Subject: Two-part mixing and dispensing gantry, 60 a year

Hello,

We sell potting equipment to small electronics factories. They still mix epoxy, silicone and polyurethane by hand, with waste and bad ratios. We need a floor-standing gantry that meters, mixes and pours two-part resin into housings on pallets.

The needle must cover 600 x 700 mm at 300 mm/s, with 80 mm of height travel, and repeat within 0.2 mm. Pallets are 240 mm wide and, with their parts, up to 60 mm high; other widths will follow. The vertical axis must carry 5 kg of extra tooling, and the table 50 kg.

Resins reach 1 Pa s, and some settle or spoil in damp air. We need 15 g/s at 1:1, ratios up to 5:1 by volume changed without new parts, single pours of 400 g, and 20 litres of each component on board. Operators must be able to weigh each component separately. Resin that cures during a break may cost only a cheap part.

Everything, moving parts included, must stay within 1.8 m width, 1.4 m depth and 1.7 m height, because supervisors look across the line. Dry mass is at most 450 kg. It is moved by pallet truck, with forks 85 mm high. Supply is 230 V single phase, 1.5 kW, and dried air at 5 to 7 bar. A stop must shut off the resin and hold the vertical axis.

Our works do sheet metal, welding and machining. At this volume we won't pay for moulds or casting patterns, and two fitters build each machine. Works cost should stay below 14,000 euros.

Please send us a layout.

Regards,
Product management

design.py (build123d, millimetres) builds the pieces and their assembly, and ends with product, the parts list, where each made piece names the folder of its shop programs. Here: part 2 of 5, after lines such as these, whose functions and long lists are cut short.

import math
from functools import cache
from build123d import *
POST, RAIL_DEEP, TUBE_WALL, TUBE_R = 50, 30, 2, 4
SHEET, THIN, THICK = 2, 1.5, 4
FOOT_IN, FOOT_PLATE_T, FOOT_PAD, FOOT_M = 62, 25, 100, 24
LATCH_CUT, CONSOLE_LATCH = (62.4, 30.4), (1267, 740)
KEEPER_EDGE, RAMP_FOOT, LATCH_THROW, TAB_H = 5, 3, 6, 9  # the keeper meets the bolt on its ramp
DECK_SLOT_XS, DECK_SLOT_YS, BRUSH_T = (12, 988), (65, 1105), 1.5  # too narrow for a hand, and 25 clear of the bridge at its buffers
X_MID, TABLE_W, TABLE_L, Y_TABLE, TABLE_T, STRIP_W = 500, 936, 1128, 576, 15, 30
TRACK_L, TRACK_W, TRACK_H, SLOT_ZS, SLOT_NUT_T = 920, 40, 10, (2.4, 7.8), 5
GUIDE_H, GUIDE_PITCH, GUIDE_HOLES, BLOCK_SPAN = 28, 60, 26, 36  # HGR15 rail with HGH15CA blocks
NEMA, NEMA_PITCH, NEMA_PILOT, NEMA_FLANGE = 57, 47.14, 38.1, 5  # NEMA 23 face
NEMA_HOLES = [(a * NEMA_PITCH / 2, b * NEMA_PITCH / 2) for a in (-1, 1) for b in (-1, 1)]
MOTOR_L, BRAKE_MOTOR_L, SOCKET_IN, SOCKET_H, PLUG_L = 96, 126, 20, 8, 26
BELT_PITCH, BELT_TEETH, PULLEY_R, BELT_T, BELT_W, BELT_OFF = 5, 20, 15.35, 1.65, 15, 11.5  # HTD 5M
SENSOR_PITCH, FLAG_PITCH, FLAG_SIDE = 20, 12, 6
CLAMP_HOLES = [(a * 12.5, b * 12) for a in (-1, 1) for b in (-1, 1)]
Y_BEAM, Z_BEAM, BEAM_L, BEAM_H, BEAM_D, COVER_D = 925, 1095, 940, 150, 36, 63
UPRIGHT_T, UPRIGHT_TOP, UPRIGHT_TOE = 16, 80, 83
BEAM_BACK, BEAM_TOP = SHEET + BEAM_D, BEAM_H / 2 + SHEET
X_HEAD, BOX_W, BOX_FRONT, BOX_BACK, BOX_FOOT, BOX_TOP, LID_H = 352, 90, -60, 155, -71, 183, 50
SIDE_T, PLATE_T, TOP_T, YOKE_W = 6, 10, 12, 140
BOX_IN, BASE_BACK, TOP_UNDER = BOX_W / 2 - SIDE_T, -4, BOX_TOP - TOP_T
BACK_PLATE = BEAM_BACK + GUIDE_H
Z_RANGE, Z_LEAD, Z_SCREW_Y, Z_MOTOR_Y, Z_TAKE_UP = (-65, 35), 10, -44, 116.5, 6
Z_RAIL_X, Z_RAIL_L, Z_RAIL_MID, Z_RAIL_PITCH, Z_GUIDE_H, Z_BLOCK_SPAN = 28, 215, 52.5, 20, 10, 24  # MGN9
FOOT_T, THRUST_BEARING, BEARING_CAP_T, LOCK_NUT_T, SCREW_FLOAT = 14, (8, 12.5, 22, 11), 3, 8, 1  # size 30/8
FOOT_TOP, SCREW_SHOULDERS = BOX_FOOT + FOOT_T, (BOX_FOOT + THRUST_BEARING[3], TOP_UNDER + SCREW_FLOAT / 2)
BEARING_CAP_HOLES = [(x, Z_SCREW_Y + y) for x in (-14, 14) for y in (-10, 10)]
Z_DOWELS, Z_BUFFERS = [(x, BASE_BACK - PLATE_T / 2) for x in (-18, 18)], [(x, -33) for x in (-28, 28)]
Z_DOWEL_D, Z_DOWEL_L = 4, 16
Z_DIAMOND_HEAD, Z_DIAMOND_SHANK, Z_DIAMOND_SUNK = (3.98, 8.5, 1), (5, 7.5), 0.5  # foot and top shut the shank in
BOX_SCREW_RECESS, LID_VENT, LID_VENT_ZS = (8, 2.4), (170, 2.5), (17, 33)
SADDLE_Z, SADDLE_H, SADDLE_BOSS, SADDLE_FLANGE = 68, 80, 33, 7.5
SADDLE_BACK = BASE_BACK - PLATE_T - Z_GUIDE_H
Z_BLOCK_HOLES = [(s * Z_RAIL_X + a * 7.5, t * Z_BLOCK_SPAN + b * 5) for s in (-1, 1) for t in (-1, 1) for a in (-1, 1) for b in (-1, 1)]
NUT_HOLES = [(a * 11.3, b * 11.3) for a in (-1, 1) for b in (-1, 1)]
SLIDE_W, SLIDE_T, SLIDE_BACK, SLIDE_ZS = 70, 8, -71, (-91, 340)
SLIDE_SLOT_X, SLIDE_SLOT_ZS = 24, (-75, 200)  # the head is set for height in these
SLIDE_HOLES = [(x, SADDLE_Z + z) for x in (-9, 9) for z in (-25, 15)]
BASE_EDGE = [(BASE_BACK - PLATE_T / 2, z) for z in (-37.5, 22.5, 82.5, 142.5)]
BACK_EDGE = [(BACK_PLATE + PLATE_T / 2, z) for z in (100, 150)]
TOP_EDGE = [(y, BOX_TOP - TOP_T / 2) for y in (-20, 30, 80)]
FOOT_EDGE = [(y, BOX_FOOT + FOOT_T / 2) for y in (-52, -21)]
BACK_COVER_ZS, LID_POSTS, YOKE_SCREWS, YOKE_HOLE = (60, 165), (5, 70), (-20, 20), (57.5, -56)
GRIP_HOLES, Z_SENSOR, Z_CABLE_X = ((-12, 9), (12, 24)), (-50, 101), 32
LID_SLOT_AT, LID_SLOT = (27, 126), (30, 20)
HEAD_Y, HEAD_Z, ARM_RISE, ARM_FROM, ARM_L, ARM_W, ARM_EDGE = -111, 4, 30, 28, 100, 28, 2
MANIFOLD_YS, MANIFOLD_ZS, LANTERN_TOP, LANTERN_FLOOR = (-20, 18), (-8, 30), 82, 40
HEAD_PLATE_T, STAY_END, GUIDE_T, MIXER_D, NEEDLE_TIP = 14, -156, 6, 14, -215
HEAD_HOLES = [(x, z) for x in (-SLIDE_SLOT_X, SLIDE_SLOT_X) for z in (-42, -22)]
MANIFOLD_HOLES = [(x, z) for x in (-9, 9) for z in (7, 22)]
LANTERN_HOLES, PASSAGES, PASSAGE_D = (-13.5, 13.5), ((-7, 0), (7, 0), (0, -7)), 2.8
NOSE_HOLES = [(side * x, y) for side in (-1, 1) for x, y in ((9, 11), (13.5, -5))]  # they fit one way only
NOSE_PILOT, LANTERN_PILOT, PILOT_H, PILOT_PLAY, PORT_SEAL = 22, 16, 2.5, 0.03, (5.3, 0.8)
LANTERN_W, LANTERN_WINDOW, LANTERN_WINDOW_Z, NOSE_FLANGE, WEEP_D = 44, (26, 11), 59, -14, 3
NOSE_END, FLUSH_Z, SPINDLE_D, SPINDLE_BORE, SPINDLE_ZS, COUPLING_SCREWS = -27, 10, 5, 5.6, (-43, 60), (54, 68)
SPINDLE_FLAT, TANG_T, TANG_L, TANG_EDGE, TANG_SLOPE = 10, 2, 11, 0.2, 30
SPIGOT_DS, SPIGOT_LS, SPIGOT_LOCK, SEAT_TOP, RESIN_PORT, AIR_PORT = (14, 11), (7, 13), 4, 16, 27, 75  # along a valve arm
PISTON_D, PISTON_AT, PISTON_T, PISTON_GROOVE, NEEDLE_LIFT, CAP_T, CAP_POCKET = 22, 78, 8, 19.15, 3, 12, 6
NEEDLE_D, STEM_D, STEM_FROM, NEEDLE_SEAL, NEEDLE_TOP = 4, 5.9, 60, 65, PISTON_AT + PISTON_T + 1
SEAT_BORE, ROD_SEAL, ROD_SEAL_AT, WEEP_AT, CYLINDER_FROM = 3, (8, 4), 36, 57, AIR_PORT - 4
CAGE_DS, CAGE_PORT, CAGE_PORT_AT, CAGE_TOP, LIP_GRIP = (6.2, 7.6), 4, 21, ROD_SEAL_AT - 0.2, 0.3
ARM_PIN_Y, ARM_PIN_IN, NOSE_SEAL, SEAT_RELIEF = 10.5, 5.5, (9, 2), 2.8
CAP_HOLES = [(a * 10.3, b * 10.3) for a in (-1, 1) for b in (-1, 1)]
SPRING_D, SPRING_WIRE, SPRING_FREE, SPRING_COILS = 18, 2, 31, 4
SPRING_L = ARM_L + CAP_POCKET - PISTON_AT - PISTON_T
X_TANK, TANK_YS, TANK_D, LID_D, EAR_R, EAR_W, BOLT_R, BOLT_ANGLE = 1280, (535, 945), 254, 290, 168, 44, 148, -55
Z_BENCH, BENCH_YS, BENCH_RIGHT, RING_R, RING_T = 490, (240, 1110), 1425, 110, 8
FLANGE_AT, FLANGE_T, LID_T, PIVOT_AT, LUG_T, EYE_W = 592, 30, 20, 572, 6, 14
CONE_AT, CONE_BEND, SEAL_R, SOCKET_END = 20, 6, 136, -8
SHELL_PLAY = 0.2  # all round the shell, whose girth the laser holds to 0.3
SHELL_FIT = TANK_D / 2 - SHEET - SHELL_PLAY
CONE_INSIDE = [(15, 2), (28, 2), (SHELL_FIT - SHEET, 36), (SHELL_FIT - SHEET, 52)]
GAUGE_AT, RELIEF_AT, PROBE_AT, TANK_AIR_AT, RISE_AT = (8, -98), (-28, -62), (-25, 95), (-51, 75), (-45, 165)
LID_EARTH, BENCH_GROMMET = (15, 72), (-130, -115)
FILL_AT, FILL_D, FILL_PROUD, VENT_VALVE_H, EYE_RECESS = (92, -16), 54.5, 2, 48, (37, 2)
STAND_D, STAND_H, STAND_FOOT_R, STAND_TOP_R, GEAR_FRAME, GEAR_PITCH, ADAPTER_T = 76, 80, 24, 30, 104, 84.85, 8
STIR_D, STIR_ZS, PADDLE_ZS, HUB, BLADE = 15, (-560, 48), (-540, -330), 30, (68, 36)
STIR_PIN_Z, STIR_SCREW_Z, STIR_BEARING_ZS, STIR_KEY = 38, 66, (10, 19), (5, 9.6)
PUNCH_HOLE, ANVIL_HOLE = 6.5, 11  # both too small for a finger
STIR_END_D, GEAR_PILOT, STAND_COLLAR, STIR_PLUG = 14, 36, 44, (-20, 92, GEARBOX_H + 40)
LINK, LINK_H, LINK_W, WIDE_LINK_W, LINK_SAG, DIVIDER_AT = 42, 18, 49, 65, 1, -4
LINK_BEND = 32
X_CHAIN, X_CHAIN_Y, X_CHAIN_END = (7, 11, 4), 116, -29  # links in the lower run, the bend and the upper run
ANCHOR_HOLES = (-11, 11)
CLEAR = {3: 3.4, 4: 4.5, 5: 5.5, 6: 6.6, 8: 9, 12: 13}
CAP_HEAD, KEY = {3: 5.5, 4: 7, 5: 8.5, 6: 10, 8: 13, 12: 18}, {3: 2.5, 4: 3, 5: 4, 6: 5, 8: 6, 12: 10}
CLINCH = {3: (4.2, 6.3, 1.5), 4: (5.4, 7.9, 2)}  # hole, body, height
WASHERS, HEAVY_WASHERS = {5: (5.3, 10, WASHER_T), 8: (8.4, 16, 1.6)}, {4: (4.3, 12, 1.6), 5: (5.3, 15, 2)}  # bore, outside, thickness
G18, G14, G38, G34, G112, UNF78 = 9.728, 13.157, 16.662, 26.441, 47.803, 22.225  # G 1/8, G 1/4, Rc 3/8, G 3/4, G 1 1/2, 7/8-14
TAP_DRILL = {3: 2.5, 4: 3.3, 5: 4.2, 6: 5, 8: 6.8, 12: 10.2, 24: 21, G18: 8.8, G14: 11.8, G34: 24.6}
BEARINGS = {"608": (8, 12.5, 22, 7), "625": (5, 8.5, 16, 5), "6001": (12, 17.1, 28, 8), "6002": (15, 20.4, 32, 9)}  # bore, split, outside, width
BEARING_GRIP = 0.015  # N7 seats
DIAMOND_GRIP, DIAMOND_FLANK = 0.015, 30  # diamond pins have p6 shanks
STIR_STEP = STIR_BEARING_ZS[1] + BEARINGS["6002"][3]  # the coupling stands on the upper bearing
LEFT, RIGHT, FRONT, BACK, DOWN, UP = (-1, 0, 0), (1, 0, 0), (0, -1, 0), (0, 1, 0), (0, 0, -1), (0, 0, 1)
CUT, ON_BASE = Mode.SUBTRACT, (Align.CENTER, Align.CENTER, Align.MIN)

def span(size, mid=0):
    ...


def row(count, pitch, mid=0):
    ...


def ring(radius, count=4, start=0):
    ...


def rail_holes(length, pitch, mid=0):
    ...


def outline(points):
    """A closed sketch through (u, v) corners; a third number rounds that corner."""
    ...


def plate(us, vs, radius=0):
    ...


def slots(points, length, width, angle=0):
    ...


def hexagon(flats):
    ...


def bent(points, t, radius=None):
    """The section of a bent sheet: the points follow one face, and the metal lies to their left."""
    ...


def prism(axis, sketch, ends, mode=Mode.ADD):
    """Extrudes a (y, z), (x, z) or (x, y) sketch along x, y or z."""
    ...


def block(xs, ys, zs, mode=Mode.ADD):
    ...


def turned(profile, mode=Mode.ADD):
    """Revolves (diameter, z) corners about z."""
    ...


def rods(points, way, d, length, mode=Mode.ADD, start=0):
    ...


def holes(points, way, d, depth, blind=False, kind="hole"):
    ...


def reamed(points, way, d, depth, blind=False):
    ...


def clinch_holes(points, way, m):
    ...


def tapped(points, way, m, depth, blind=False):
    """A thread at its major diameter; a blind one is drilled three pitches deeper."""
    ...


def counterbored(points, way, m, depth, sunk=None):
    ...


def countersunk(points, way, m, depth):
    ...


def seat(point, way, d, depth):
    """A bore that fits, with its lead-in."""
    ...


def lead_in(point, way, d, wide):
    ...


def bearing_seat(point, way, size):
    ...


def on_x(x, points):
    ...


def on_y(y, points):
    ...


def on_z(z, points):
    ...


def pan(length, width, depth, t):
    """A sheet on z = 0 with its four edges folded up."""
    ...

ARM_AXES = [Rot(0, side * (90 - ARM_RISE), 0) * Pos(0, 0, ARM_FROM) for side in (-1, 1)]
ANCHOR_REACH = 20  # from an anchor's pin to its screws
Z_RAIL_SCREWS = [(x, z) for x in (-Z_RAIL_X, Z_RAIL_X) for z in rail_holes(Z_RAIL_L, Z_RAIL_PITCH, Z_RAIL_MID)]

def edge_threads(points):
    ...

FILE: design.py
def box_side(side):
    outer, inward, over, behind, low = side * BOX_W / 2, (-side, 0, 0), BEAM_TOP + 4, BACK_PLATE + PLATE_T + 2, 45
    shape = [(BOX_FRONT, BOX_FOOT), (BASE_BACK, BOX_FOOT), (BASE_BACK, over, 5.5), (behind, over, 5.5), (behind, low), (BOX_BACK, low), (BOX_BACK, BOX_TOP), (BOX_FRONT, BOX_TOP)]
    with BuildPart() as cheek:
        prism("x", outline(shape), (side * BOX_IN, outer))
        screws = on_x(outer, BASE_EDGE + BACK_EDGE + TOP_EDGE + FOOT_EDGE)  # plain holes, in which the Z unit is set plumb
        holes(screws, inward, CLEAR[4], SIDE_T)
        holes(screws, inward, *BOX_SCREW_RECESS)
        tapped([(outer - side * SIDE_T / 2, BOX_BACK, z) for z in BACK_COVER_ZS], FRONT, 3, 8, blind=True)
        if side > 0:
            tapped([(outer, Z_SENSOR[0], z) for z in span(SENSOR_PITCH, Z_SENSOR[1])], inward, 3, SIDE_T)
    return cheek.part


def make_left_box_side():
    return box_side(-1)


def make_right_box_side():
    return box_side(1)


def make_z_base():
    with BuildPart() as base:
        block((-BOX_IN, BOX_IN), (BASE_BACK - PLATE_T, BASE_BACK), (FOOT_TOP, TOP_UNDER))
        tapped(on_y(BASE_BACK - PLATE_T, Z_RAIL_SCREWS), BACK, 3, PLATE_T)
        for z, way in ((FOOT_TOP, UP), (TOP_UNDER, DOWN)):
            for at, d in zip(on_z(z, Z_DOWELS), (Z_DOWEL_D, Z_DIAMOND_SHANK[0])):
                reamed([at], way, d, 9, blind=True)
        edge_threads(BASE_EDGE)
    return base.part


def make_z_foot():
    with BuildPart() as foot:
        block((-BOX_IN, BOX_IN), (BOX_FRONT, BASE_BACK), (BOX_FOOT, FOOT_TOP))
        seat((0, Z_SCREW_Y, BOX_FOOT), UP, THRUST_BEARING[2] - BEARING_GRIP, THRUST_BEARING[3])
        holes([(0, Z_SCREW_Y, BOX_FOOT)], UP, 18, FOOT_T)
        tapped(on_z(BOX_FOOT, BEARING_CAP_HOLES), UP, 4, FOOT_T)
        tapped(on_z(BOX_FOOT, Z_BUFFERS), UP, 5, FOOT_T)
        reamed(on_z(BOX_FOOT, Z_DOWELS), UP, Z_DOWEL_D, FOOT_T)
        edge_threads(FOOT_EDGE)
    return foot.part


def make_bearing_cap():
    with BuildPart() as cap:
        prism("z", plate(span(38), span(32, Z_SCREW_Y), 4), (-BEARING_CAP_T, 0))
        holes([(0, Z_SCREW_Y, 0)], DOWN, 18, BEARING_CAP_T)
        holes(on_z(0, BEARING_CAP_HOLES), DOWN, CLEAR[4], BEARING_CAP_T)
    return cap.part


def make_z_top():
    with BuildPart() as top:
        block((-BOX_IN, BOX_IN), (BOX_FRONT, BOX_BACK), (TOP_UNDER, BOX_TOP))
        seat((0, Z_SCREW_Y, TOP_UNDER), UP, BEARINGS["608"][2] + 0.01, BEARINGS["608"][3] + SCREW_FLOAT)  # H7: this bearing floats
        holes([(0, Z_SCREW_Y, TOP_UNDER)], UP, 18, TOP_T)
        holes([(0, Z_MOTOR_Y, TOP_UNDER)], UP, math.ceil(NEMA_PILOT) + Z_TAKE_UP, TOP_T)  # the motor slides to tension its belt
        prism("z", slots([(x, Z_MOTOR_Y + y) for x, y in NEMA_HOLES], CLEAR[5] + Z_TAKE_UP, CLEAR[5], 90), (TOP_UNDER, BOX_TOP), CUT)
        tapped([(0, y, TOP_UNDER) for y in LID_POSTS], UP, 4, TOP_T)
        holes([(Z_CABLE_X, Z_SENSOR[0], TOP_UNDER)], UP, 9, TOP_T)
        tapped(on_z(TOP_UNDER, BEARING_CAP_HOLES), UP, 4, TOP_T)
        tapped(on_z(TOP_UNDER, Z_BUFFERS), UP, 5, TOP_T)
        reamed(on_z(TOP_UNDER, Z_DOWELS), UP, Z_DOWEL_D, TOP_T)
        edge_threads(TOP_EDGE)
    return top.part


BACK_COVER_SCREWS = [(x, z) for x in span(BOX_W - SIDE_T) for z in BACK_COVER_ZS]


def make_box_back():
    with BuildPart() as cover:
        prism("y", plate(span(BOX_W + 2), (45, BOX_TOP), 2), (BOX_BACK, BOX_BACK + THIN))
        holes(on_y(BOX_BACK, BACK_COVER_SCREWS), BACK, CLEAR[3], THIN)
        prism("y", plate(span(24), span(24, TOP_UNDER + SOCKET_IN - BRAKE_MOTOR_L), 2), (BOX_BACK, BOX_BACK + THIN), CUT)  # for the Z motor's plug
    return cover.part


BOX_MID = (BOX_FRONT + BOX_BACK) / 2


def make_box_lid():
    """Lies on its back: z = 0 is the top, and x points to the left."""
    length = BOX_BACK - BOX_FRONT
    with BuildPart() as lid:
        pan(BOX_W, length, LID_H, SHEET)
        for xs in ((-BOX_W / 2, SHEET - BOX_W / 2), (BOX_W / 2 - SHEET, BOX_W / 2)):
            block(xs, span(length), (2 * SHEET, LID_H))
        prism("x", slots([(0, z) for z in LID_VENT_ZS], *LID_VENT), span(BOX_W), CUT)
        holes([(0, y - BOX_MID, 0) for y in LID_POSTS], UP, CLEAR[4], SHEET)
        clinch_holes([(-X_CHAIN_END - ANCHOR_REACH, X_CHAIN_Y + y - BOX_MID, 0) for y in ANCHOR_HOLES], UP, 4)
        prism("z", slots([(-LID_SLOT_AT[0], LID_SLOT_AT[1] - BOX_MID)], *LID_SLOT, 90), (0, SHEET), CUT)
        holes([(x, -length / 2, LID_H / 2) for x in YOKE_SCREWS], BACK, CLEAR[4], SHEET)
    return lid.part


def make_hose_yoke():
    front = YOKE_HOLE[1] - 12
    with BuildPart() as yoke:
        block(span(YOKE_W), span(24, YOKE_HOLE[1]), (0, LID_H))
        block(span(BOX_W + 1), (BOX_FRONT, 0), (0, LID_H), CUT)
        holes([(x, YOKE_HOLE[1], 0) for x in (-YOKE_HOLE[0], YOKE_HOLE[0])], UP, 18, LID_H)
        counterbored([(x, front, LID_H / 2) for x in YOKE_SCREWS], BACK, 4, BOX_FRONT - front)
    return yoke.part


def make_saddle():
    zs, face = span(SADDLE_H, SADDLE_Z), SADDLE_BACK - SADDLE_FLANGE
    with BuildPart() as saddle:
        block(span(2 * BOX_IN - 1), (face, SADDLE_BACK), zs)
        block(span(SADDLE_BOSS), (SLIDE_BACK, face), zs)
        seat((0, Z_SCREW_Y, zs[1]), DOWN, 22.5, 32)  # the nut finds its own centre before it is screwed down
        holes([(0, Z_SCREW_Y, zs[1])], DOWN, 16, SADDLE_H)
        tapped([(x, Z_SCREW_Y + y, zs[1]) for x, y in NUT_HOLES], DOWN, 4, 10, blind=True)
        holes([(x, face, SADDLE_Z + z) for x, z in Z_BLOCK_HOLES], BACK, CLEAR[3], SADDLE_FLANGE)
        tapped(on_y(SLIDE_BACK, SLIDE_HOLES), BACK, 5, 9.5, blind=True)
        tapped([(SADDLE_BOSS / 2, Z_SENSOR[0] - FLAG_SIDE, z) for z in span(FLAG_PITCH, SADDLE_Z)], LEFT, 3, 5.5, blind=True)
    return saddle.part


def make_slide_plate():
    with BuildPart() as slide:
        block(span(SLIDE_W), (SLIDE_BACK - SLIDE_T, SLIDE_BACK), SLIDE_ZS)
        countersunk(on_y(SLIDE_BACK - SLIDE_T, SLIDE_HOLES), BACK, 5, SLIDE_T)
        low, high = SLIDE_SLOT_ZS
        prism("y", slots([(x, (low + high) / 2) for x in (-SLIDE_SLOT_X, SLIDE_SLOT_X)], high - low, CLEAR[6], 90), (SLIDE_BACK - SLIDE_T, SLIDE_BACK), CUT)
    return slide.part


# ---------------------------------------------------------------- head

STAY_YS = (MANIFOLD_YS[1], MANIFOLD_YS[1] + HEAD_PLATE_T)
STAY_SCREWS = [(x, sum(STAY_YS) / 2) for x in (-6, 6)]


def on_arm(axis, x=0, y=0, z=0):
    return tuple((axis * Pos(x, y, z)).position)


def make_head_plate():
    side = [(12, STAY_END), (12, -52, 8.5), (32, -52, 3), (32, 28, 3)]
    with BuildPart() as stay:
        prism("y", outline(side + [(-x, *rest) for x, *rest in side[::-1]]), STAY_YS)
        counterbored(on_y(STAY_YS[0], HEAD_HOLES), BACK, 5, HEAD_PLATE_T)
        counterbored(on_y(STAY_YS[1], MANIFOLD_HOLES), FRONT, 4, HEAD_PLATE_T)
        tapped(on_z(STAY_END, STAY_SCREWS), UP, 4, 8, blind=True)
    return stay.part


def make_mixer_guide():
    with BuildPart() as guide:
        prism("z", outline([(-14, -13, 5), (14, -13, 5), (14, STAY_YS[1], 2), (-14, STAY_YS[1], 2)]), (-GUIDE_T, 0))
        prism("z", slots([(0, -10)], MIXER_D + 20.5, MIXER_D + 0.5, 90), (-GUIDE_T, 0), CUT)  # open, so that the mixer is changed by hand
        holes(on_z(0, STAY_SCREWS), DOWN, CLEAR[4], GUIDE_T)
    return guide.part


def make_manifold():
    (low, top), (front, back) = MANIFOLD_ZS, MANIFOLD_YS
    x, _, z = on_arm(ARM_AXES[1], x=ARM_W / 2)
    side = [(18, low), (x, z), (x - (top - z) * math.tan(math.radians(ARM_RISE)), top)]
    with BuildPart() as manifold:
        prism("y", outline(side + [(-x, z) for x, z in side[::-1]]), MANIFOLD_YS)
        holes([(0, 0, top)], DOWN, SPINDLE_BORE, top - low)
        seat((0, 0, top), DOWN, LANTERN_PILOT, PILOT_H + 0.5)
        seat((0, 0, low), UP, NOSE_PILOT, PILOT_H)
        for axis in ARM_AXES:
            mouth, inward = on_arm(axis), Vector(on_arm(axis, z=-1)) - Vector(on_arm(axis))
            seat(mouth, inward, SPIGOT_DS[0], SPIGOT_LS[0] + 0.5)
            seat(on_arm(axis, z=-SPIGOT_LS[0] - 0.5), inward, SPIGOT_DS[1], SPIGOT_LS[1] - SPIGOT_LS[0])
            holes([mouth], inward, 3.5, 20, blind=True)
            reamed([on_arm(axis, y=ARM_PIN_Y)], inward, 3, ARM_PIN_IN, blind=True)
            tapped([on_arm(axis, y=front, z=-SPIGOT_LOCK)], BACK, 4, -front - 5)
        holes(on_z(low + PILOT_H, PASSAGES[:2]), UP, PASSAGE_D, 13 - PILOT_H, blind=True)
        holes(on_z(low + PILOT_H, PASSAGES[2:]), UP, PASSAGE_D, 18 - PILOT_H, blind=True)
        tapped([(0, front, FLUSH_Z)], BACK, G18, 8, blind=True)
        holes([(0, front, FLUSH_Z)], BACK, 3.5, 13.5, blind=True)
        tapped([(0, y, top) for y in LANTERN_HOLES], DOWN, 4, 7.5, blind=True)
        tapped(on_z(low, NOSE_HOLES), UP, 3, 7, blind=True)
        tapped(on_y(back, MANIFOLD_HOLES), FRONT, 4, 7.5, blind=True)
    return manifold.part


def make_outlet_nose():
    face, pilot, drain = MANIFOLD_ZS[0], NOSE_PILOT - PILOT_PLAY, Vector(1, -1, 0).normalized()
    top = face + PILOT_H
    with BuildPart() as nose:  # 7/8-14 UNF for a bell-inlet mixer's nut
        turned([(0, top), (pilot - 0.8, top), (pilot, top - 0.4), (pilot, face), (36, face), (36, NOSE_FLANGE), (19.5, NOSE_FLANGE), (19.5, -18), (UNF78, -18),
                (UNF78, NOSE_END + 1.3), (UNF78 - 2.6, NOSE_END), (NOSE_SEAL[0], NOSE_END), (NOSE_SEAL[0], NOSE_END + NOSE_SEAL[1]), (0, NOSE_END + NOSE_SEAL[1])])
        holes([(0, 0, top)], DOWN, SPINDLE_BORE, top - NOSE_END)
        holes(on_z(top, PASSAGES), DOWN, PASSAGE_D, top - NOSE_END)
        holes(on_z(top, PASSAGES), DOWN, *PORT_SEAL)  # an O-ring round each port
        holes(on_z(face, NOSE_HOLES), DOWN, CLEAR[3], face - NOSE_FLANGE)
        holes([drain * 18 + (0, 0, (face + NOSE_FLANGE) / 2)], -drain, 2.5, 17)  # what passes the lip seal shows here
    return nose.part


def make_lantern():
    base, wide = MANIFOLD_ZS[1], BEARINGS["625"][3]
    with BuildPart() as lantern:
        prism("z", plate(span(LANTERN_W), span(LANTERN_W), 5), (base, LANTERN_TOP))
        prism("z", plate(span(NEMA), span(NEMA), 3), (LANTERN_TOP - 7, LANTERN_TOP))
        rods([(0, 0, base)], DOWN, LANTERN_PILOT - PILOT_PLAY, PILOT_H)
        seat((0, 0, LANTERN_TOP), DOWN, NEMA_PILOT + 0.1, LANTERN_TOP - LANTERN_FLOOR)
        bearing_seat((0, 0, LANTERN_FLOOR), DOWN, "625")
        holes([(0, 0, LANTERN_FLOOR)], DOWN, 13, wide + 1)
        holes([(0, 0, base - PILOT_H)], UP, SPINDLE_BORE, LANTERN_FLOOR - base + PILOT_H)
        holes([(0, y, base) for y in LANTERN_HOLES], UP, CLEAR[4], LANTERN_FLOOR - base)
        tapped(on_z(LANTERN_TOP, NEMA_HOLES), DOWN, 5, 7)
        prism("x", slots([(0, LANTERN_WINDOW_Z)], *LANTERN_WINDOW, 90), (0, LANTERN_W / 2), CUT)  # for the coupling's key; too narrow for a finger
    return lantern.part


TANG_POINT = (TANG_T - TANG_EDGE) / 2 / math.tan(math.radians(TANG_SLOPE))


def make_spindle():
    """Its chisel-ended tang finds the slot of the mixer's rotor by itself.."""
    (low, top), r = SPINDLE_ZS, SPINDLE_D / 2
    with BuildPart() as spindle:
        turned([(0, low), (SPINDLE_D - 1, low), (SPINDLE_D, low + 0.5), (SPINDLE_D, top - 0.5), (SPINDLE_D - 1, top), (0, top)])
        block((r - 0.5, r), (-r, r), (top - SPINDLE_FLAT, top), CUT)
        for side in (-1, 1):
            flank = [(TANG_EDGE / 2, low), (r, low), (r, low + TANG_L), (TANG_T / 2, low + TANG_L), (TANG_T / 2, low + TANG_POINT)]
            prism("y", outline([(side * x, z) for x, z in flank]), (-r, r), CUT)
    return spindle.part


def make_valve_arm():
    with BuildPart() as arm:
        prism("z", plate(span(ARM_W), span(ARM_W), ARM_EDGE), (0, ARM_L))
        holes([(0, 0, 0)], UP, TAP_DRILL[12], RESIN_PORT + 8, blind=True)
        tapped([(0, 0, 0)], UP, 12, SEAT_TOP + 3)
        seat((0, 0, 0), UP, 12.1, SEAT_RELIEF)  # for the O-ring behind the seat's thread
        reamed([(0, ARM_PIN_Y, 0)], UP, 3, ARM_PIN_IN, blind=True)
        holes([(0, 0, 0)], UP, ROD_SEAL[0], ROD_SEAL_AT + ROD_SEAL[1])
        holes([(0, 0, 0)], UP, NEEDLE_D + 0.2, WEEP_AT - WEEP_D)
        seat((0, 0, ARM_L), DOWN, PISTON_D, ARM_L - CYLINDER_FROM)
        reamed([(0, 0, CYLINDER_FROM)], DOWN, 6, CYLINDER_FROM - WEEP_AT + WEEP_D, blind=True)
        lead_in((0, 0, CYLINDER_FROM), DOWN, 6, 0.8)
        holes([(-ARM_W / 2, 0, WEEP_AT)], RIGHT, WEEP_D, ARM_W)  # drains the room between the resin's seal and the air's
        holes([(0, -ARM_W / 2, RESIN_PORT)], BACK, TAP_DRILL[G18], ARM_W)
        for y, way in zip(span(ARM_W), (BACK, FRONT)):
            tapped([(0, y, RESIN_PORT)], way, G18, 8)
        tapped([(0, -ARM_W / 2, AIR_PORT)], BACK, 5, 5)
        tapped(on_z(ARM_L, CAP_HOLES), DOWN, 3, 9, blind=True)
    return arm.part


def make_valve_seat():
    """Its cage keeps the rod seal in, and lets the resin through at any angle.."""
    (large, small), (step, tip), (low, high) = (d - 0.04 for d in SPIGOT_DS), (-length for length in SPIGOT_LS), span(4.2, -SPIGOT_LOCK)
    within, cage = CAGE_DS
    with BuildPart() as plug:
        turned([(SEAT_BORE, tip), (small - 1, tip), (small, tip + 0.5), (small, tip + 2), (8.5, tip + 2), (8.5, tip + 4), (small, tip + 4), (small, step), (large, step),
                (large, low), (12, low), (12, high), (large, high), (large, 0), (9.5, 0), (9.5, SEAT_RELIEF), (12, SEAT_RELIEF), (12, SEAT_TOP - 1), (10, SEAT_TOP),
                (cage, SEAT_TOP), (cage, CAGE_TOP), (within, CAGE_TOP), (within, SEAT_TOP + 0.3 * (within - SEAT_BORE)), (SEAT_BORE, SEAT_TOP)])
        holes([(0, -cage / 2, CAGE_PORT_AT)], BACK, CAGE_PORT, cage)
    return plug.part


def make_valve_needle():
    d, cone, top = STEM_D, math.tan(math.radians(60)) / 2, NEEDLE_TOP
    tip, full = SEAT_TOP - (SEAT_BORE - 1.5) * cone, SEAT_TOP + (NEEDLE_D - SEAT_BORE) * cone
    low, high = span(1.6, NEEDLE_SEAL)
    with BuildPart() as needle:
        turned([(0, tip), (1.5, tip), (NEEDLE_D, full), (NEEDLE_D, STEM_FROM - 1), (d, STEM_FROM), (d, low), (4, low), (4, high), (d, high), (d, PISTON_AT),
                (3, PISTON_AT), (3, PISTON_AT + 1.6), (4, PISTON_AT + 1.6), (4, top - 0.5), (3, top), (0, top)])
    return needle.part


def make_valve_piston():
    d, (low, high) = PISTON_D - 0.1, span(2.1, PISTON_T / 2)
    with BuildPart() as piston:
        turned([(4, 0), (d - 1, 0), (d, 0.5), (d, low), (PISTON_GROOVE, low), (PISTON_GROOVE, high), (d, high), (d, PISTON_T - 0.5), (d - 1, PISTON_T), (4, PISTON_T)])
    return piston.part


def make_valve_spring():
    with BuildPart() as spring:
        turned([(SPRING_D - 2 * SPRING_WIRE, 0), (SPRING_D, 0), (SPRING_D, SPRING_L), (SPRING_D - 2 * SPRING_WIRE, SPRING_L)])
    return spring.part


def make_valve_cap():
    with BuildPart() as cap:
        prism("z", plate(span(ARM_W), span(ARM_W), ARM_EDGE), (0, CAP_T))
        holes([(0, 0, 0)], UP, SPRING_D + 1, CAP_POCKET)
        tapped([(0, 0, 0)], UP, 5, CAP_T)
        holes([(5.5, 0, 0)], UP, 1.5, CAP_T)  # vent
        holes(on_z(0, CAP_HOLES), UP, CLEAR[3], CAP_T)
    return cap.part


# ---------------------------------------------------------------- tanks and stirrers


@cache
def eared_disc():
    with BuildSketch() as disc:
        Circle(LID_D / 2)
        with PolarLocations(0, 4, BOLT_ANGLE):
            add(outline([(0, -EAR_W / 2), (EAR_R, -EAR_W / 2, 6), (EAR_R, EAR_W / 2, 6), (0, EAR_W / 2)]))
        with PolarLocations(BOLT_R + 20, 4, BOLT_ANGLE):
            SlotCenterToCenter(39, 14, mode=CUT)
    return disc.sketch


def make_tank_shell():
    with BuildPart() as shell:
        turned([(TANK_D - 2 * SHEET, 0), (TANK_D, 0), (TANK_D, FLANGE_AT + FLANGE_T - 3), (TANK_D - 2 * SHEET, FLANGE_AT + FLANGE_T - 3)])
    return shell.part


def make_tank_cone():
    with BuildPart() as cone:
        revolve(Plane.XZ * bent(CONE_INSIDE[::-1], SHEET, CONE_BEND), Axis.Z)
    return cone.part


def make_tank_foot():
    with BuildPart() as foot:
        turned([(186, 0), (2 * SHELL_FIT, 0), (2 * SHELL_FIT, RING_T), (186, RING_T)])
        tapped(on_z(0, ring(RING_R, start=45)), UP, 8, RING_T)
    return foot.part


def make_outlet_socket():  # G 3/4
    top = CONE_AT + SHEET
    with BuildPart() as socket:
        turned([(TAP_DRILL[G34], SOCKET_END), (34, SOCKET_END), (35, SOCKET_END + 0.5), (35, CONE_AT), (29.6, CONE_AT), (29.6, top), (TAP_DRILL[G34], top)])
        tapped([(0, 0, SOCKET_END)], UP, G34, 16)
    return socket.part


TOOLING_HOLES = ring(BOLT_R + 10, start=BOLT_ANGLE + 5)

def make_tank_flange():
    with BuildPart() as flange:
        prism("z", eared_disc(), (-FLANGE_T, 0))
        holes([(0, 0, 0)], DOWN, TANK_D + 2 * SHELL_PLAY, FLANGE_T)
        holes(on_z(0, TOOLING_HOLES), DOWN, CLEAR[5], FLANGE_T)  # hold it on the mill
        turned([(2 * (SEAL_R + r), z) for r, z in ((-2.8, -3.2), (2.8, -3.2), (2.8, 0), (-2.8, 0))], CUT)  # O-ring groove
    return flange.part


def make_tank_lug():
    """Origin on the swing bolt's pin; x points away from the tank."""
    inner = math.sqrt((TANK_D / 2) ** 2 - (EYE_W / 2) ** 2) - BOLT_R
    with BuildPart() as lug:
        prism("y", outline([(inner, -14), (14, -14, 12), (14, FLANGE_AT - PIVOT_AT), (inner, FLANGE_AT - PIVOT_AT)]), span(LUG_T))
        holes([(0, -LUG_T / 2, 0)], BACK, 12.5, LUG_T)
    return lug.part


def make_tank_lid():
    with BuildPart() as lid:
        prism("z", eared_disc(), (-LID_T, 0))
        holes([(0, 0, 0)], DOWN, STIR_D + 3, LID_T)
        holes(on_z(0, ring(STAND_FOOT_R)), DOWN, CLEAR[5], LID_T)
        tapped(on_z(0, [GAUGE_AT, RELIEF_AT, PROBE_AT, TANK_AIR_AT]), DOWN, G14, LID_T)
        tapped(on_z(0, [LID_EARTH]), DOWN, 5, 12, blind=True)
        holes(on_z(0, [FILL_AT]), DOWN, FILL_D + 0.3, LID_T)
        rods(on_z(0, ring(BOLT_R, start=BOLT_ANGLE)), DOWN, *EYE_RECESS, CUT)  # a slackened bolt can't swing out of these
    return lid.part


def make_lifting_eye():
    """Stands on the lid; x points away from the lid's axis, so that a sling pulls in the plate's plane."""
    with BuildPart() as eye:
        prism("y", outline([(-18, 0), (18, 0), (18, 40, 16), (-18, 40, 16)]), span(LUG_T))
        holes([(0, -LUG_T / 2, 22)], BACK, 20, LUG_T)
    return eye.part


STAND_SEAL_R = 32
GEAR_HOLES = [(a, b) for a in span(GEAR_PITCH) for b in span(GEAR_PITCH)]


def make_stirrer_stand():
    """Its collar passes through the adapter, so that one bore holds the motor's pilot and both bearings."""
    bore, floor, pilot, rim = BEARINGS["6002"][2] - BEARING_GRIP, STIR_BEARING_ZS[0], GEAR_PILOT + 0.02, STAND_H + ADAPTER_T - 0.5
    with BuildPart() as stand:
        turned([(27, 0), (STAND_D - 1, 0), (STAND_D, 0.5), (STAND_D, STAND_H - 0.5), (STAND_D - 1, STAND_H), (STAND_COLLAR, STAND_H), (STAND_COLLAR, rim - 0.4),
                (STAND_COLLAR - 0.8, rim), (pilot + 1, rim), (pilot, rim - 0.5), (pilot, 29), (bore + 1, 29), (bore, 28.5), (bore, floor), (24, floor), (24, 7), (26, 7), (26, 0.5)])
        turned([(2 * (STAND_SEAL_R + r), z) for r, z in ((-1.75, 0), (1.75, 0), (1.75, 2), (-1.75, 2))], CUT)
        tapped(on_z(0, ring(STAND_FOOT_R)), UP, 5, 12, blind=True)
        tapped(on_z(STAND_H, ring(STAND_TOP_R, start=45)), DOWN, 5, 10, blind=True)
        holes([(-STAND_D / 2, 0, STIR_SCREW_Z)], RIGHT, 9, 22)
        holes([(0, -STAND_D / 2, STIR_PIN_Z)], BACK, PUNCH_HOLE, STAND_D / 2)  # the coupling's pin is pressed in and out through this
        holes([(0, STAND_D / 2, STIR_PIN_Z)], FRONT, ANVIL_HOLE, STAND_D / 2)  # a hollow anvil backs the coupling through this and spares the bearings
    return stand.part


def make_motor_adapter():
    with BuildPart() as adapter:
        prism("z", plate(span(GEAR_FRAME), span(GEAR_FRAME), 3), (0, ADAPTER_T))
        holes([(0, 0, 0)], UP, STAND_COLLAR + 0.5, ADAPTER_T)
        countersunk(on_z(ADAPTER_T, ring(STAND_TOP_R, start=45)), DOWN, 5, ADAPTER_T)
        holes(on_z(0, GEAR_HOLES), UP, CLEAR[6], ADAPTER_T)
    return adapter.part


def make_stirrer_coupling():
    low, top = STIR_STEP, 78
    with BuildPart() as sleeve:
        turned([(STIR_END_D, low), (20, low), (20, low + 2), (29, low + 2), (30, low + 2.5), (30, top - 0.5), (29, top), (STIR_D + 1, top), (STIR_D, top - 0.5),
                (STIR_D, STIR_ZS[1] + 2), (STIR_END_D, STIR_ZS[1] + 2)])
        block((0, STIR_KEY[1]), span(STIR_KEY[0]), (low, top), CUT)
        reamed([(0, -15, STIR_PIN_Z)], BACK, 5, 30)
        tapped([(-15, 0, STIR_SCREW_Z)], RIGHT, 5, 9)
    return sleeve.part


def make_stirrer_shaft():
    """It goes in from below."""
    (low, top), end, step = STIR_ZS, STIR_END_D - 0.02, STIR_STEP
    with BuildPart() as shaft:
        turned([(0, low), (STIR_D - 2, low), (STIR_D, low + 1), (STIR_D, step - 1.5), (end, step), (end, top - 1), (end - 2, top), (0, top)])
        reamed([(0, -STIR_D / 2, z) for z in (STIR_PIN_Z, *PADDLE_ZS)], BACK, 5, STIR_D)
    return shaft.part


def make_paddle_hub():
    with BuildPart() as hub:
        Box(HUB, HUB, HUB)
        reamed([(0, 0, -HUB / 2)], UP, STIR_D + 0.1, HUB)
        reamed([(0, -HUB / 2, 0)], BACK, 5, HUB)
    return hub.part


def make_paddle_blade():
    length, half = BLADE[0], BLADE[1] / 2
    with BuildPart() as blade:
        prism("z", outline([(0, -half + 4), (length, -half - 6, 8), (length, half + 6, 8), (0, half - 4)]), span(THICK))
    return blade.part


# ---------------------------------------------------------------- standard parts


def named(part, standard):
    part.label = standard
    return part


def key_socket(z, flats, depth):
    prism("z", hexagon(flats), (z - depth, z), CUT)


@cache
def cap_screw(m, length):
    head = CAP_HEAD[m]
    with BuildPart() as screw:
        turned([(0, -length), (0.8 * m, -length), (m, 0.1 * m - length), (m, 0), (head, 0), (head, 0.9 * m), (head - 0.2 * m, m), (0, m)])
        key_socket(m, KEY[m], 0.55 * m)
    return named(screw.part, f"ISO4762 M{m}x{length}")


@cache
def button_screw(m, length):
    head = (1.9 if m < 6 else 1.75) * m
    with BuildPart() as screw:
        turned([(0, -length), (0.8 * m, -length), (m, 0.1 * m - length), (m, 0), (head, 0), (head, 0.08 * m), (0.8 * head, 0.36 * m), (0.85 * m, 0.55 * m), (0, 0.55 * m)])
        key_socket(0.55 * m, 0.62 * m, 0.33 * m)
    return named(screw.part, f"ISO7380 M{m}x{length}")


@cache
def flat_screw(m, length):
    with BuildPart() as screw:
        turned([(0, -length), (0.8 * m, -length), (m, 0.1 * m - length), (m, -0.62 * m), (2.24 * m, 0), (0, 0)])
        key_socket(0, 0.62 * m, 0.44 * m)
    return named(screw.part, f"ISO10642 M{m}x{length}")


@cache
def set_screw(m, length):
    with BuildPart() as screw:
        turned([(0, -length), (0.78 * m, -length), (m, 0.12 * m - length), (m, 0), (0, 0)])
        key_socket(0, m / 2, 0.4 * length)
    return named(screw.part, f"ISO4026 M{m}x{length}")


@cache
def nut(m):
    flats, high = {4: (7, 3.2), 5: (8, 4.7), 12: (18, 10.8), 24: (36, 21.5)}[m]
    with BuildPart() as hexnut:
        prism("z", hexagon(flats), (0, high))
        turned([(m, 0), (flats, 0), (1.2 * flats, 0.07 * flats), (1.2 * flats, high - 0.07 * flats), (flats, high), (m, high)], Mode.INTERSECT)
    return named(hexnut.part, f"ISO4032 M{m}")


@cache
def lock_nut(m):
    flats, high, collar = {5: (8, 4.7, 6.2), 12: (18, 10.8, 14.4)}[m]
    with BuildPart() as nyloc:
        add(nut(m))
        turned([(m, high), (0.94 * flats, high), (0.8 * flats, collar), (m, collar)])
    return named(nyloc.part, f"ISO7040 M{m}")


@cache
def clinch_nut(m):
    hole, body, high = CLINCH[m]
    with BuildPart() as insert:
        turned([(m, -0.9), (hole, -0.9), (hole, 0), (body, 0), (body, high), (m, high)])
    return named(insert.part, f"CLINCH M{m}")


@cache
def dowel(d, length):
    with BuildPart() as pin:
        turned([(0, 0), (0.8 * d, 0), (d, 0.1 * d), (d, length - 0.1 * d), (0.8 * d, length), (0, length)])
    return named(pin.part, f"ISO2338 {d}x{length}")


def diamond_pin(head, shank):
    """Its head stands on z = 0, bears on two lands toward y and is relieved along x."""
    (d, high, land), tight, deep = head, shank[0] + DIAMOND_GRIP, shank[1]
    lead, slope = 0.5, math.tan(math.radians(DIAMOND_FLANK))
    tip = (land + slope * math.sqrt(d ** 2 - land ** 2)) / 2
    with BuildSketch() as relief:
        Circle(d)
        add(outline([(tip, 0), (0, tip / slope), (-tip, 0), (0, -tip / slope)]), mode=CUT)
    with BuildPart() as pin:
        turned([(0, -deep), (tight - 2 * lead, -deep), (tight, lead - deep), (tight, 0), (d, 0), (d, high - lead), (d - 2 * lead, high), (0, high)])
        prism("z", relief.sketch, (0, high), CUT)
    return pin.part


def sleeve(bore, outside, length):
    with BuildPart() as bush:
        turned([(bore, 0), (outside, 0), (outside, length), (bore, length)])
    return bush.part


def lip_seal(shaft, housing, length):
    """At its free size, open toward the pressure at z = 0; only its lip touches the shaft."""
    wall, outside, heel = (housing - shaft) / 2, housing + LIP_GRIP, shaft + 0.1
    with BuildPart() as seal:
        turned([(shaft - LIP_GRIP, 0), (shaft + 0.4 * wall, 0), (shaft + 0.9 * wall, length / 2), (housing - 0.7 * wall, 0), (outside, 0), (outside, length), (heel, length), (heel, length / 4)])
    return seal.part


def washer(m=5):
    return named(sleeve(*WASHERS[m]), f"ISO7089 M{m}")


def inner_ring(size):
    bore, split, _, wide = BEARINGS[size]
    return named(sleeve(bore, split, wide), f"BEARING {size}")


def outer_race(split, outside, wide):
    with BuildPart() as race:
        turned([(split + 0.2, 0.3), (outside - 4, 0.3), (outside - 4, 0), (outside, 0), (outside, wide), (outside - 4, wide), (outside - 4, wide - 0.3), (split + 0.2, wide - 0.3)])
    return race.part


def outer_ring(size):
    return named(outer_race(*BEARINGS[size][1:]), f"BEARING {size}")


def o_ring(bore, cord):
    with BuildPart() as seal:
        Torus((bore + cord) / 2, cord / 2)
    return named(seal.part, f"ORING {bore}x{cord}")


# ---------------------------------------------------------------- bought units


def levelling_foot():
    with BuildPart() as foot:
        turned([(0, 0), (FOOT_PAD - 4, 0), (FOOT_PAD, 2), (FOOT_PAD, 10), (34, 33), (29, 36), (29, 46), (FOOT_M, 46), (FOOT_M, 146), (FOOT_M - 4, 148), (0, 148)])
    return foot.part


def flush_latch():
    """Its flange lies on z = 0; z points into the cabinet."""
    body = [size - 0.4 for size in LATCH_CUT]
    with BuildPart() as latch:
        prism("z", plate(span(72), span(40), 3), (-2.5, 0))
        block(*map(span, body), (0, RAIL_DEEP - 0.1))
        prism("z", plate(span(54), (-12, 5), 2), (-2.5, 18), CUT)
        for side in (-1, 1):
            prism("x", outline([(side * 14, SHEET), (side * 15.9, SHEET), (side * 15, 8), (side * 14, 8)]), span(40))
            prism("y", outline([(side * x, z) for x, z in ((8, 29), (10, 29), (10, 44), (8.5, 44), (7.4, 42), (8, 42))]), (-14, RAMP_FOOT - 1))  # the bolt's guides
    return latch.part


def latch_bolt():
    edge, behind = KEEPER_EDGE, RAIL_DEEP + SHEET + 0.5
    with BuildPart() as bolt:
        prism("x", outline([(-6, RAIL_DEEP - 0.1), (edge, RAIL_DEEP - 0.1), (edge, behind), (RAMP_FOOT + LATCH_THROW, behind), (RAMP_FOOT, 42), (-6, 42)]), span(16))
    return bolt.part


def brush_strip(xs, gap):
    """Closes a slot of the deck; the gap is where its bristles part round the upright."""
    with BuildPart() as brush:
        block(xs, (DECK_SLOT_YS[0] - 5, DECK_SLOT_YS[1] + 5), (0, BRUSH_T))
        block((gap[0] - 0.5, gap[1] + 0.5), (Y_BEAM - UPRIGHT_TOE - 0.5, Y_BEAM + UPRIGHT_TOP + 0.5), (0, BRUSH_T), CUT)
    return brush.part


def left_brush():
    edge = X_MID - TABLE_W / 2
    return brush_strip((2 * SHEET, edge - 0.5), (X_MID - BEAM_L / 2 - UPRIGHT_T, edge))


def right_brush():
    edge = X_MID + TABLE_W / 2
    return brush_strip((edge + 0.5, DECK_SLOT_XS[1] + 5.5), (edge, X_MID + BEAM_L / 2 + UPRIGHT_T))


def earth_tab():
    with BuildPart() as tab:  # 6.3 x 0.8 blade
        block(span(6.3), (-8, 0.4), (0, 0.8))
        block(span(6.3), span(0.8), (0, TAB_H))
    return tab.part


def guide_rail(width, high, length, pitch, m):
    with BuildPart() as rail:
        block(span(length), span(width), (0, high))
        for side in (-1, 1):
            block(span(length), (side * (width / 2 - 1), side * width), (0.55 * high, 0.8 * high), CUT)
        counterbored([(x, 0, high) for x in rail_holes(length, pitch)], DOWN, m, high, sunk=m + 0.5 * (m - 2) + 0.3 * (m - 3))
    return rail.part


def guide_block(rail_w, rail_h, length, width, zs, screws, m, deep):
    with BuildPart() as runner:
        block(span(length), span(width), zs)
        block(span(length), span(rail_w + 0.1), (0, rail_h + 0.3), CUT)
        for side in (-1, 1):
            block(span(length), (side * (rail_w / 2 - 0.95), side * (rail_w / 2 + 1)), (0.55 * rail_h + 0.05, 0.8 * rail_h - 0.05))
        tapped(on_z(zs[1], screws), DOWN, m, deep)
    return runner.part


BLOCK_15, BLOCK_9 = [(a, b) for a in span(GUIDE_HOLES) for b in span(GUIDE_HOLES)], [(a, b) for a in span(10) for b in span(15)]


def block_15():
    return guide_block(15, 15, 61.4, 34, (4.3, GUIDE_H), BLOCK_15, 4, 5.5)


def block_9():
    return guide_block(9, 6.5, 29, 20, (2, Z_GUIDE_H), BLOCK_9, 3, 3)


def stepper_body(length, top=0, plug=True):
    """A NEMA 23 frame with its corners relieved; toward +y its socket, with the lead's keyed M17 plug screwed on."""
    socket = top + SOCKET_IN - length
    prism("z", plate(span(NEMA), span(NEMA), 4), (top - length, top))
    for x, y in NEMA_HOLES:
        prism("z", plate(span(18, x * 1.15), span(18, y * 1.15), 4), (top - length, top - NEMA_FLANGE), CUT)
    block(span(20), (NEMA / 2, NEMA / 2 + SOCKET_H), span(20, socket))
    if plug:
        rods([(0, NEMA / 2 + SOCKET_H, socket)], BACK, 16, PLUG_L)
        rods([(0, NEMA / 2 + SOCKET_H, socket)], BACK, 20, 12, start=6)


@cache
def stepper(length, plug=True):
    with BuildPart() as case:
        stepper_body(length, plug=plug)
        rods([(0, 0, 0)], UP, NEMA_PILOT, 1.6)
        holes(on_z(0, NEMA_HOLES), DOWN, 5.2, NEMA_FLANGE)
        holes([(0, 0, 1.6)], DOWN, 8.1, 72)
        holes([(0, 0, -12)], DOWN, 33, 50)
    return case.part


@cache
def stepper_rotor():
    with BuildPart() as rotor:
        turned([(0, -70), (8, -70), (8, -61.9), (32, -61.9), (32, -12.1), (8, -12.1), (8, 20.5), (7, 21), (0, 21)])
        block((3.5, 5), span(8), (4, 21), CUT)
    return rotor.part


def pulley_teeth(radius, count, zs, groove):
    holes(on_z(zs[0], ring(radius - groove / 4, count, 180 / count)), UP, groove, zs[1] - zs[0])


def main_pulley(bore):
    with BuildPart() as pulley:
        turned([(bore, 0), (16, 0), (16, 1.5), (35, 1.5), (35, 3.5), (2 * PULLEY_R, 3.5), (2 * PULLEY_R, 19.5), (35, 19.5), (35, 21.5), (bore, 21.5)])
        pulley_teeth(PULLEY_R, BELT_TEETH, (3.5, 19.5), 3)
        tapped([(PULLEY_R, 0, BELT_OFF)], LEFT, 4, PULLEY_R - 1)
    return pulley.part


def stage_pulley(radius, teeth, bore, hub, m):
    with BuildPart() as pulley:
        turned([(bore, 0), (2 * radius + 5, 0), (2 * radius + 5, 1), (2 * radius, 1), (2 * radius, 11), (2 * radius + 5, 11), (2 * radius + 5, 12), (hub, 12), (hub, 20), (bore, 20)])
        pulley_teeth(radius, teeth, (1, 11), 1.8)
        tapped([(hub / 2, 0, 16)], LEFT, m, hub / 2 - 1)
    return pulley.part


def belt(r1, r2, centres, t, width):
    """Round a wheel at the origin and one on +x."""
    lean = (r1 - r2) / centres
    upright = math.sqrt(1 - lean ** 2)
    with BuildPart() as band:
        for grow, mode in ((t, Mode.ADD), (0, CUT)):
            a, b = r1 + grow, r2 + grow
            with BuildSketch(Plane.XY.offset(-width / 2)):
                with BuildLine():
                    first = ThreePointArc((a * lean, a * upright), (-a, 0), (a * lean, -a * upright))
                    second = ThreePointArc((centres + b * lean, -b * upright), (centres + b, 0), (centres + b * lean, b * upright))
                    Line(first @ 1, second @ 0)
                    Line(second @ 1, first @ 0)
                make_face()
            extrude(amount=width, dir=UP, mode=mode)
    return band.part


def belt_clamp():
    with BuildPart() as clamp:
        block(span(34), span(40), (-8, 0))
        block(span(BELT_W + 1), span(40), (-BELT_T, 0), CUT)
        tapped(on_z(0, CLAMP_HOLES), DOWN, 4, 8)
    return clamp.part


def belt_grip():
    with BuildPart() as grip:
        block(span(40), (BACK_PLATE - 22, BACK_PLATE), (4, 29))
        block(span(40), (BACK_PLATE - 16.5, BACK_PLATE), (PULLEY_R, PULLEY_R + BELT_T), CUT)
        tapped(on_y(BACK_PLATE, GRIP_HOLES), FRONT, 4, 10)
    return grip.part


def buffer(high=20):
    with BuildPart() as stop:
        turned([(0, -8), (5, -8), (5, 0), (16, 0), (16, high - 2), (13, high), (0, high)])
    return stop.part


def slot_sensor():
    with BuildPart() as sensor:
        block(span(28), span(11), (0, 4))
        block(span(8), span(11), (0, 14))
        block(span(8), span(5), (6, 14), CUT)
        holes([(x, 0, 0) for x in span(SENSOR_PITCH)], UP, CLEAR[3], 4)
    return sensor.part


def standoff(m, length, stud):
    with BuildPart() as pillar:
        prism("z", hexagon(m + 3), (0, length))
        rods([(0, 0, 0)], DOWN, m, stud)
        tapped([(0, 0, length)], DOWN, m, 8)
    return pillar.part


def ball_screw():
    end, (low, high) = BOX_FOOT - LOCK_NUT_T - 1, SCREW_SHOULDERS
    with BuildPart() as screw:
        turned([(0, end), (7, end), (8, end + 0.5), (8, low), (12, low), (12, high), (8, high), (8, BOX_TOP + 22), (0, BOX_TOP + 22)])
        block((3.5, 5), span(8), (BOX_TOP + 12, BOX_TOP + 22), CUT)
    return screw.part


def shaft_nut():
    with BuildPart() as lock:
        turned([(0, 0), (12, 0), (12, -3.5), (0, -3.5)])
        prism("z", plate(span(12.5), span(12.5), 2), (-LOCK_NUT_T, -3.5))
        tapped([(0, 0, 0)], DOWN, 8, LOCK_NUT_T)
    return lock.part


def ball_nut():
    with BuildPart() as flanged:
        turned([(12.1, -30), (21.96, -30), (21.96, 0), (41, 0), (41, 8), (12.1, 8)])
        block(span(44), span(31), (-30, 8), Mode.INTERSECT)
        holes(on_z(0, NUT_HOLES), UP, CLEAR[4], 8)
    return flanged.part


def chain_cheeks(width, x, outer):
    """A link's pair of eyes, or of cheeks with their pins, about x."""
    half = width / 2
    for side in (-1, 1):
        ys = (side * (half - 1.9), side * half) if outer else (side * (half - 4), side * (half - 2.1))
        prism("y", slots([(x + (-4 if outer else 4), 0)], LINK_H + 8, LINK_H), ys)
        rods([(x, side * half, 0)], (0, -side, 0), 6 if outer else 6.2, 4, Mode.ADD if outer else CUT)


def chain_middle(width, xs, floors):
    half = width / 2
    for side in (-1, 1):
        block(xs, (side * (half - 4), side * half), span(LINK_H))
    for side in floors:
        block(xs, span(width), (side * (LINK_H / 2 - 2), side * LINK_H / 2))


def chain_stop(width, xs, side):
    block(xs, span(width - 8.2), (side * (LINK_H / 2 - 2), side * LINK_H / 2))


def stop_gap(angle):
    return LINK_H / 2 * math.tan(math.radians(angle / 2))


def chain_link(width):
    """Its inner lid snaps open, so that finished leads and hoses are laid in; it is drawn shut"""
    with BuildPart() as link:
        chain_middle(width, (12, LINK - 12), (-1, 1))
        block(span(10, LINK / 2), span(1.5, DIVIDER_AT), span(LINK_H))
        for side, angle in ((1, LINK_BEND), (-1, LINK_SAG)):
            chain_stop(width, (stop_gap(angle), LINK - stop_gap(angle)), side)
        chain_cheeks(width, 0, False)
        chain_cheeks(width, LINK, True)
    return link.part


def chain_anchor(width, fixed):
    way = -1 if fixed else 1
    with BuildPart() as anchor:
        chain_middle(width, (way * 12, way * 28), (-1,))
        chain_cheeks(width, 0, fixed)
        if fixed:
            chain_middle(width, (-15, -12), (1,))
            chain_stop(width, (-15, stop_gap(LINK_BEND) - 2 * stop_gap(LINK_SAG)), 1)
        holes([(way * ANCHOR_REACH, y, -LINK_H / 2) for y in ANCHOR_HOLES], UP, CLEAR[4], 2)
    return anchor.part


def slot_nut():
    with BuildPart() as square:
        block(span(18), span(11.6), (-SLOT_NUT_T, 0))
        tapped([(0, 0, 0)], DOWN, 5, SLOT_NUT_T)
    return square.part


def thumb_screw(length, knob, high):
    with BuildPart() as screw:
        turned([(0, -length), (4, -length), (5, 0.5 - length), (5, 0), (10, 0), (10, high / 2), (knob, high / 2), (knob, high - 1), (knob - 2, high), (0, high)])
        holes(on_z(0, ring(knob / 2 + 0.3, 12)), UP, 2, high)
    return screw.part


def rigid_coupling():
    low, top = COUPLING_SCREWS[0] - 5, COUPLING_SCREWS[1] + 6
    with BuildPart() as coupling:
        turned([(SPINDLE_D, low), (17, low), (17, top), (8, top), (8, 60.5), (SPINDLE_D, 60.5)])
        tapped([(8.5, 0, z) for z in COUPLING_SCREWS], LEFT, 4, 8)
    return coupling.part


def mixer_tube():
    with BuildPart() as mixer:
        turned([(17.5, NOSE_END), (20, NOSE_END), (20, -31), (16.8, -31), (MIXER_D, -39), (MIXER_D, -167), (4.4, -177), (4, -187),
                (2.7, -187), (2.7, -176), (11.5, -166), (11.5, -38), (13.5, -30.5)])
    return mixer.part


def mixer_element():
    """It stands in its tube's cone and leaves with the tube; two roofed ribs in its loose socket take the spindle's tang."""
    top, floor, ridge, wall = NOSE_END - 2, SPINDLE_ZS[0] - 0.3, SPINDLE_ZS[0] + TANG_L - 1, SPINDLE_D / 2 + 0.2
    with BuildPart() as element:
        turned([(0, top), (7.5, top), (7.5, floor - 1), (4, floor - 4), (4, -162), (0, -162)])
        for k, z in enumerate(row(9, 12, -106)):
            with Locations(Pos(0, 0, z) * Rot(0, 0, 90 * k) * Rot(35, 0, 0)):
                Box(9, 1.2, 10)
        prism("y", outline([(-4.5, -160), (4.5, -160), (4.5, -168.2), (3.5, -170.5), (-3.5, -170.5), (-4.5, -168.2)]), span(1.2))
        holes([(0, 0, top)], DOWN, 2 * wall, top - floor)
        for side in (-1, 1):
            prism("x", outline([(-2.6, floor), (2.6, floor), (2.6, ridge - 2.6), (0, ridge), (-2.6, ridge - 2.6)]), (side * (TANG_T / 2 + 0.1), side * wall))
    return element.part


def mixer_nut():
    with BuildPart() as collar:
        turned([(UNF78, -18), (29, -18), (30, -18.5), (30, -32), (25, -36), (17.2, -36), (17.2, -31), (UNF78, -31)])
    return collar.part


def needle_tip():
    with BuildPart() as tip:
        turned([(4.28, -180), (8, -180), (8, -190), (3.6, -202), (3.4, NEEDLE_TIP), (2.7, NEEDLE_TIP), (2.7, -187), (4, -187)])
    return tip.part


def port_stub(m, length=7):
    rods([(0, 0, 0)], DOWN, m, length)
    prism("z", hexagon(m + 3.5), (0, 5))


def elbow(m, bore, stub=7):
    """Screwed in along -z; its hose leaves along +y."""
    reach = bore + 4
    with BuildPart() as fitting:
        port_stub(m, stub)
        rods([(0, 0, 0)], UP, bore + 7, reach + bore / 2 + 4)
        rods([(0, 0, reach)], BACK, bore + 5, 16)
        holes([(0, 0, -stub)], UP, bore, stub + reach + bore / 2)
        holes([(0, 0, reach)], BACK, bore - 0.5, 16)
    return fitting.part


def sampling_cock():
    with BuildPart() as cock:
        port_stub(G18)
        turned([(0, 5), (18, 5), (18, 40), (9, 44), (9, 54), (0, 54)])
        prism("z", outline([(-5, -31, 4), (5, -31, 4), (10, 6, 20), (7, 28, 6), (-7, 28, 6), (-10, 6, 20)]), (52, 64))
    return cock.part


def flush_valve():
    with BuildPart() as valve:
        port_stub(G18)
        turned([(0, 5), (14, 5), (14, 14), (34, 14), (34, 42), (28, 46), (0, 46)])
    return valve.part


def swing_bolt():
    """DIN 444, about its pin along y."""
    with BuildPart() as bolt:
        rods([(0, -EYE_W / 2, 0)], BACK, 25, EYE_W)
        rods([(0, 0, 0)], UP, 12, 90)
        holes([(0, -EYE_W / 2, 0)], BACK, 12.2, EYE_W)
    return bolt.part


def eye_nut():
    with BuildPart() as eye:
        with Locations(Plane((0, 0, 26), z_dir=BACK)):
            Torus(22.5, 3.2)
        turned([(0, 0), (36, 0), (36, 5), (20, 9), (19, 14), (0, 14)])
        tapped([(0, 0, 0)], UP, 12, 20)
    return eye.part


GAUGE_UP = 70


def gauge_case():
    with BuildPart() as case:
        port_stub(G14, 12)
        rods([(0, 0, 0)], UP, 16, GAUGE_UP - 30)
        rods([(0, -14, GAUGE_UP)], BACK, 80, 32)
        holes([(0, -14, GAUGE_UP)], BACK, 75, 3)
    return case.part


def gauge_dial():
    with BuildPart() as dial:
        rods([(0, -13, GAUGE_UP)], BACK, 75, 2)
        holes([(0, -13, GAUGE_UP)], BACK, 3, 2)
    return dial.part


def gauge_pointer():
    with BuildPart() as pointer:
        rods([(0, -14, GAUGE_UP)], BACK, 10, 1)
        rods([(0, -14, GAUGE_UP)], BACK, 3, 3)
    return pointer.part


def relief_valve():
    with BuildPart() as valve:
        port_stub(G14, 12)
        turned([(0, 5), (14, 5), (14, 26), (20, 28), (20, 38), (0, 40)])
    return valve.part


def vent_valve():
    with BuildPart() as valve:
        port_stub(G14, 10)
        turned([(0, 5), (17, 5), (17, 16), (23, 16), (25, 18), (25, 36), (23, 38), (17, 38), (17, VENT_VALVE_H), (0, VENT_VALVE_H)])
        holes([(0, 0, -10)], UP, 7, VENT_VALVE_H + 10)
        tapped([(0, 0, VENT_VALVE_H)], DOWN, G14, 12)
    return valve.part


def filler_plug():
    with BuildPart() as plug:  # DIN 908
        turned([(0, -16), (G112 - 3, -16), (G112, -14.5), (G112, 0), (55, 0), (55, 4), (53, 5), (0, 5)])
        key_socket(5, 24, 10)
    return plug.part


def level_probe():
    with BuildPart() as probe:
        port_stub(G14, 12)
        turned([(0, -500), (8, -500), (8, 5), (18, 5), (18, 26), (0, 26)])
    return probe.part
